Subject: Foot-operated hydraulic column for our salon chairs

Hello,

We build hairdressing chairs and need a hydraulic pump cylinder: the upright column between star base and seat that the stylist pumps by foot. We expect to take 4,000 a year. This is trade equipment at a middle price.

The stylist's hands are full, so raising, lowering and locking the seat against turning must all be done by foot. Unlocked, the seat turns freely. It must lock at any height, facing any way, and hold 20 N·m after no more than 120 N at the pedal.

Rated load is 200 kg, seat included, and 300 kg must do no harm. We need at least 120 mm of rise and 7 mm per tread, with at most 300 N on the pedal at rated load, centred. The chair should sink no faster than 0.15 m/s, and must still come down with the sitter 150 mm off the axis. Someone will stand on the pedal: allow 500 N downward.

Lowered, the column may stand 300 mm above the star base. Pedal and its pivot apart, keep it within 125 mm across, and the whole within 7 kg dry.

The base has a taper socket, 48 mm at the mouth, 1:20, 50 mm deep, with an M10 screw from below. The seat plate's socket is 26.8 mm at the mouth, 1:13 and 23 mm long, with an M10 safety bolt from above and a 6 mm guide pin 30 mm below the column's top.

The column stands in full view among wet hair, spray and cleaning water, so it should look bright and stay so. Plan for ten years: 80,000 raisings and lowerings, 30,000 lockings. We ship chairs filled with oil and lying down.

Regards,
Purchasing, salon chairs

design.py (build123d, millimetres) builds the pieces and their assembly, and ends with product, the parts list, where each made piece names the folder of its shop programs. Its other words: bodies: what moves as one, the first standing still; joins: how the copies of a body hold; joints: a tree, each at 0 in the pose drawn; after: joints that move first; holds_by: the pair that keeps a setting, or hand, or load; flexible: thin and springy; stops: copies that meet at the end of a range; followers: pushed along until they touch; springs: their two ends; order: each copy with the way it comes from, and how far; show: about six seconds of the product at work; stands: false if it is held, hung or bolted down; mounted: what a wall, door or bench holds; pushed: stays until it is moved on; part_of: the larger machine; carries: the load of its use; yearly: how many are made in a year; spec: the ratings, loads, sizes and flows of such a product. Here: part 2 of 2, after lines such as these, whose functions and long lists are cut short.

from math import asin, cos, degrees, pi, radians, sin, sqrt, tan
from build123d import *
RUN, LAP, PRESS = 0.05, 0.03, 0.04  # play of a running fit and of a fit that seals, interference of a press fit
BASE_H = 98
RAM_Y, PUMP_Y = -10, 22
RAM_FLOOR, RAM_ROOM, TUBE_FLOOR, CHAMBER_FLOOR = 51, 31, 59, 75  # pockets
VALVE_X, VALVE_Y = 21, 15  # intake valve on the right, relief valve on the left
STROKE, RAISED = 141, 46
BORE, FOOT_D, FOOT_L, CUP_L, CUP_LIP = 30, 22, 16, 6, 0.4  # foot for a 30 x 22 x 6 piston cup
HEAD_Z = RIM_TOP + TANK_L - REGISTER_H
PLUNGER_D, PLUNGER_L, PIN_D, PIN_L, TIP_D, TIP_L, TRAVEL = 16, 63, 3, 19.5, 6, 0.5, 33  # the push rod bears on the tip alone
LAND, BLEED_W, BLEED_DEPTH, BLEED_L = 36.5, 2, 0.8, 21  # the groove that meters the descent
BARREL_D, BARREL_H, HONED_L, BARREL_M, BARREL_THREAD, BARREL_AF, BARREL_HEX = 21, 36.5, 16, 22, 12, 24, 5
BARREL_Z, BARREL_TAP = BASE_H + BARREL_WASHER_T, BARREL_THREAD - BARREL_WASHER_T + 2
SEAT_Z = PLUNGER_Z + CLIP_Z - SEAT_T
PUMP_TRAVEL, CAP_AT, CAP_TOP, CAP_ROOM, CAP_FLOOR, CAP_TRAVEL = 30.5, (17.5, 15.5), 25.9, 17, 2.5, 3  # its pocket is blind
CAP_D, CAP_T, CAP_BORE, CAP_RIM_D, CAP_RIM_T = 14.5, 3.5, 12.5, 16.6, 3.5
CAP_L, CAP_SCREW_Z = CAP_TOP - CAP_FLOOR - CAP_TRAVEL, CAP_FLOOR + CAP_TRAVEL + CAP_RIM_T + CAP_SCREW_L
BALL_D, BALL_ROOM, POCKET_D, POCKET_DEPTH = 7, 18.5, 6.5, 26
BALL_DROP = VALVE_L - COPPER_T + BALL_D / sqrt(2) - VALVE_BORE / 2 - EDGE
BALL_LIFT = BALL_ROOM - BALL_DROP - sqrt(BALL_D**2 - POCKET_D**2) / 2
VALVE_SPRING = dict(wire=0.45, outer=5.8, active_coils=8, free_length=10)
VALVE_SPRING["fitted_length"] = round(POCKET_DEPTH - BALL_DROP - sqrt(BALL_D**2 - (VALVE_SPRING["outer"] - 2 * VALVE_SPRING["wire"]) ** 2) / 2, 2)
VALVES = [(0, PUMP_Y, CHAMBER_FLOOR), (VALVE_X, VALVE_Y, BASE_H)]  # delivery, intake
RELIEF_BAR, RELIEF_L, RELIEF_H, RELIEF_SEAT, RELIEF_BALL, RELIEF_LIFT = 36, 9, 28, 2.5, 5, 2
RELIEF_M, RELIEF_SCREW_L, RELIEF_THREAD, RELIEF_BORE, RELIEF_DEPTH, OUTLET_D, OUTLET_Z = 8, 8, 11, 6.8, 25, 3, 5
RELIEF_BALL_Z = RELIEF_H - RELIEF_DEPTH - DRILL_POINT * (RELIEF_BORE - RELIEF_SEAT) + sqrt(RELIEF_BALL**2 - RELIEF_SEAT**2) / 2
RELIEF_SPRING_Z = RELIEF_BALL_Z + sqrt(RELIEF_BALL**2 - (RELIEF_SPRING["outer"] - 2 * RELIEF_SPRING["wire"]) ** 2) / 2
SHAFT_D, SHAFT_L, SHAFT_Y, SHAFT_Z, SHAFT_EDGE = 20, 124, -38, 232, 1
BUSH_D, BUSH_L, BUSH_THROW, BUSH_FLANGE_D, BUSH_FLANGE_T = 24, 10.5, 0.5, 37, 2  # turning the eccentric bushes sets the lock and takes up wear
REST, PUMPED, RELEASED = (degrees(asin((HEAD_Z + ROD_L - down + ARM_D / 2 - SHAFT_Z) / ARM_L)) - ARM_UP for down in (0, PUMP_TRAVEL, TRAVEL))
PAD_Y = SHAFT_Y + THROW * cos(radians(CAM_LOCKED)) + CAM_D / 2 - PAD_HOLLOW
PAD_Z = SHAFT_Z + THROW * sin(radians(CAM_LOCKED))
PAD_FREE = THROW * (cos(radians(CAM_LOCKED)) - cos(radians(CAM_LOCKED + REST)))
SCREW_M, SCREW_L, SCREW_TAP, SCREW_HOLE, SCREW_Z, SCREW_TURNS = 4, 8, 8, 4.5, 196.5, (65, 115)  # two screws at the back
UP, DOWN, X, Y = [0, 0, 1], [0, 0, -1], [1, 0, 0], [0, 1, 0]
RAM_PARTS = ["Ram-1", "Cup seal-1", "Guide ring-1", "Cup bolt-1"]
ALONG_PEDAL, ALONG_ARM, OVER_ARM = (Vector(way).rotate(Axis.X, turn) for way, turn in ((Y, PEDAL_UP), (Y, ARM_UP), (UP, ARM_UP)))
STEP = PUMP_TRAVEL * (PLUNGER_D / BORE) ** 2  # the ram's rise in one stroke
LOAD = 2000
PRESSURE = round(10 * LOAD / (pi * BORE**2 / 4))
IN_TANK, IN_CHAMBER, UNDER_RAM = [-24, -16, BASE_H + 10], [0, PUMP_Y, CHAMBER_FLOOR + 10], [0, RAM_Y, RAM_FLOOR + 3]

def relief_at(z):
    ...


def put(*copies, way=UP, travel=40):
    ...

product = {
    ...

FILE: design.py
    "joints": [
        {"name": "lift", "type": "turn-slide", "on": "frame", "moves": "ram", "at": [0, RAM_Y, SHAFT_Z], "axis": UP, "range": [-RAISED, STROKE - RAISED],
         "after": {"pedal": REST}, "holds_by": ["Cup seal-1", "Pressure tube-1"]},
        # at 0 the eccentric is wedged on the pad; from REST down the return spring carries the pedal
        {"name": "pedal", "type": "hinge", "on": "frame", "moves": "pedal", "at": [0, SHAFT_Y, SHAFT_Z], "axis": X, "range": [RELEASED, 0], "holds_by": ["Cross shaft-1", "Brake pad-1"]},
        {"name": "rod", "type": "slide", "on": "frame", "moves": "push rod", "at": [0, PUMP_Y, HEAD_Z], "axis": UP, "range": [-TRAVEL, 0]},
        {"name": "plunger", "type": "slide", "on": "frame", "moves": "plunger", "at": [0, PUMP_Y, BARREL_Z + BARREL_H], "axis": UP, "range": [-TRAVEL, 0]},
        {"name": "release", "type": "slide", "on": "frame", "moves": "release cap", "at": [*CAP_AT, HEAD_Z + CAP_SCREW_Z], "axis": UP, "range": [-CAP_TRAVEL, 0]},
        {"name": "delivery", "type": "slide", "on": "frame", "moves": "delivery ball", "at": [0, PUMP_Y, CHAMBER_FLOOR - BALL_DROP], "axis": UP, "range": [-BALL_LIFT, 0]},
        {"name": "intake", "type": "slide", "on": "frame", "moves": "intake ball", "at": [VALVE_X, VALVE_Y, BASE_H - BALL_DROP], "axis": UP, "range": [-BALL_LIFT, 0], "holds_by": "load"},
        {"name": "relief", "type": "slide", "on": "frame", "moves": "relief ball", "at": relief_at(RELIEF_BALL_Z), "axis": UP, "range": [0, RELIEF_LIFT], "holds_by": "load"},
        # with the pedal down the pad can float further back, and up and down with the eccentric
        {"name": "brake", "type": "slide", "on": "frame", "moves": "pad", "at": [0, PAD_Y, PAD_Z], "axis": Y, "range": [-PAD_FREE, RUN / 2]},
    ],
    "stops": [
        {"joint": "lift.slide", "at": -RAISED, "between": ["Guide ring-1", "Base block-1"]},
        {"joint": "lift.slide", "at": STROKE - RAISED, "between": ["Ram-1", "Head-1"]},
        {"joint": "pedal", "at": RELEASED, "between": ["Pump arm-1", "Head-1"]},
        {"joint": "pedal", "at": 0, "between": ["Brake pad-1", "Ram-1"]},
    ],

    "followers": [
        {"joint": "rod", "between": ["Push rod-1", "Pump arm-1"], "toward": 1},
        {"joint": "plunger", "between": ["Plunger-1", "Push rod-1"], "toward": 1},
        {"joint": "release", "between": ["Release cap-1", "Pump arm-1"], "toward": 1},
        {"joint": "delivery", "between": ["Valve ball-1", "Plunger-1"], "toward": 1},
        {"joint": "brake", "between": ["Brake pad-1", "Cross shaft-1"], "pushed": True},
    ],
    "springs": [
        {"copy": "Return spring-1", "from": ["frame", [0, PUMP_Y, BARREL_Z + BARREL_HEX]], "to": ["plunger", [0, PUMP_Y, SEAT_Z]]},
        {"copy": "Release spring-1", "from": ["frame", [*CAP_AT, HEAD_Z + CAP_FLOOR]], "to": ["release cap", [*CAP_AT, HEAD_Z + CAP_TOP - CAP_T]]},
        {"copy": "Relief spring-1", "from": ["frame", relief_at(RELIEF_H - RELIEF_SCREW_L)], "to": ["relief ball", relief_at(RELIEF_SPRING_Z)]},
        *[{"copy": f"Valve spring-{n}", "from": ["frame", [x, y, z - POCKET_DEPTH]], "to": [ball, [x, y, z - POCKET_DEPTH + VALVE_SPRING["fitted_length"]]]}
          for n, ball, (x, y, z) in zip((1, 2), ("delivery ball", "intake ball"), VALVES)],
    ],
    "order": [
        {"put": ["Base block-1"]},
        put("Passage plug-1", way=Y), put("Passage plug-2", way=[-1, 0, 0]),
        put("Valve spring-1", "Valve spring-2", travel=60), put("Valve ball-1", "Valve ball-2", travel=50), put("Valve washer-1", "Valve washer-2", "Valve washer-3"),
        put("Delivery seat-1", travel=50), put("Barrel washer-1"),
        {"group": "pump", "steps": [
            {"put": ["Pump barrel-1"]}, put("Plunger-1", way=DOWN, travel=100), put("Return spring-1", travel=90), put("Spring seat-1"), put("Plunger clip-1", way=[-1, 0, 0])]},
        {"group": "intake", "steps": [{"put": ["Intake fitting-1"]}, put("Strainer-1")]},
        {"group": "relief", "steps": [{"put": ["Relief body-1"]}, put("Relief ball-1"), put("Relief spring-1"), put("Relief screw-1")]},
        put("@pump"), put("@intake", travel=100), put("@relief", travel=100), put("Tube O-ring-1", travel=120), put("Tank O-ring-1", travel=130), put("Pressure tube-1", travel=190),
        {"group": "ram", "steps": [{"put": ["Ram-1"]}, *[put(copy, way=DOWN) for copy in RAM_PARTS[1:]]]},
        put("@ram", travel=150), put("Tank tube-1", travel=320), put("Sleeve-1", travel=320),
        {"group": "head", "steps": [
            {"put": ["Head-1"]}, put("Ram O-ring-1", "Rod O-ring-1", "Tank O-ring-2", way=DOWN, travel=50), put("Guide strip-1"), put("Wiper-1"), put("Push rod-1", way=DOWN, travel=70),
            put("Release spring-1", travel=90), put("Release cap-1", travel=90), put("Release screw-1", travel=90)]},
        put("@head", travel=190), put("Bolt washer-1", "Bolt washer-2", "Valve washer-4", travel=170), put("Tie bolt-1", "Tie bolt-2", travel=190),
        put("Filler plug-1", travel=180),  # 180 ml of ISO VG 32 oil go in first, with the ram half out, and air stays shut in over it; the oil is no piece here
        {"group": "shaft", "steps": [{"put": ["Cross shaft-1"]}, put("Shaft O-ring-1", way=X, travel=60), put("Shaft O-ring-2", way=[-1, 0, 0], travel=60)]},
        put("Brake pad-1", way=[0, -1, 0]), {"put": ["@shaft"], "path": [[0, (SHAFT_D - BUSH_D) / 2 + 0.2, BUSH_THROW], [110, 0, 0]]},
        *[put(f"{piece}-{n}", way=way, travel=60) for piece in ("Shaft bush", "Bush washer", "Bush screw") for n, way in ((1, X), (2, [-1, 0, 0]))],
        put("Pump arm-1", way=ALONG_ARM, travel=100), put("Arm screw-1", "Arm screw-2", way=OVER_ARM),
        put("Cover-1", travel=180),
        *[put(f"Cover screw-{n}", way=Vector(X).rotate(Axis.Z, turn), travel=20) for n, turn in enumerate(SCREW_TURNS, 1)],
        put("Pedal-1", way=ALONG_PEDAL, travel=110), put("Pedal screw-1", way=X, travel=20), put("Pedal screw-2", way=[-1, 0, 0], travel=20),
    ],
    "show": [
        {"move": {"pedal": REST}, "seconds": 0.4},
        *[move for n in (1, 2, 3, 4) for move in (
            {"move": {"pedal": PUMPED, "lift.slide": n * STEP}, "seconds": 0.4},
            {"move": {"pedal": REST, "intake": -BALL_LIFT / 2}, "seconds": 0.3}, {"move": {"intake": 0}, "seconds": 0.1})],
        {"move": {"lift.turn": 90}, "seconds": 0.5},
        {"move": {"pedal": RELEASED, "lift.slide": 5 * STEP}, "seconds": 0.5},
        {"move": {"lift.slide": -RAISED}, "seconds": 1.1},
        {"move": {"pedal": REST}, "seconds": 0.4},
        {"move": {"pedal": 0}, "seconds": 0.4},
    ],
    "carries": [{"on": ["Ram-1"], "newtons": LOAD}],
    "spec": {
        "mates": [["Base block-1", "M10"], ["Ram-1", "M10"]],
        "loads": [{"joint": "pedal", "newtons": 500}, {"in": "Pressure tube-1", "bar": RELIEF_BAR}],
        # the work goes on through the oil, which turns the plunger's force into the rated load on the ram
        "work": [{"drive": "pedal", "by": "foot", "out": "plunger", "travel": TRAVEL, "newtons": round(LOAD * (PLUNGER_D / BORE) ** 2)}],
        "flows": [
            {"of": "oil", "bar": 0.5, "in": IN_TANK, "out": IN_CHAMBER, "open": {"intake": -BALL_LIFT / 2}, "shut": {"intake": 0}, "bore": 0.7},
            {"of": "oil", "bar": PRESSURE, "in": IN_CHAMBER, "out": UNDER_RAM, "open": {"delivery": -BALL_LIFT / 2}, "shut": {"delivery": 0}, "bore": 0.7},
            {"of": "oil", "bar": PRESSURE, "in": UNDER_RAM, "out": IN_TANK, "open": {"pedal": RELEASED}, "shut": {"pedal": REST}, "bore": BLEED_DEPTH - 0.1},
            {"of": "oil", "bar": RELIEF_BAR, "in": IN_CHAMBER, "out": IN_TANK, "open": {"relief": RELIEF_LIFT}, "shut": {"relief": 0}, "bore": 0.7},
        ],
    },
}
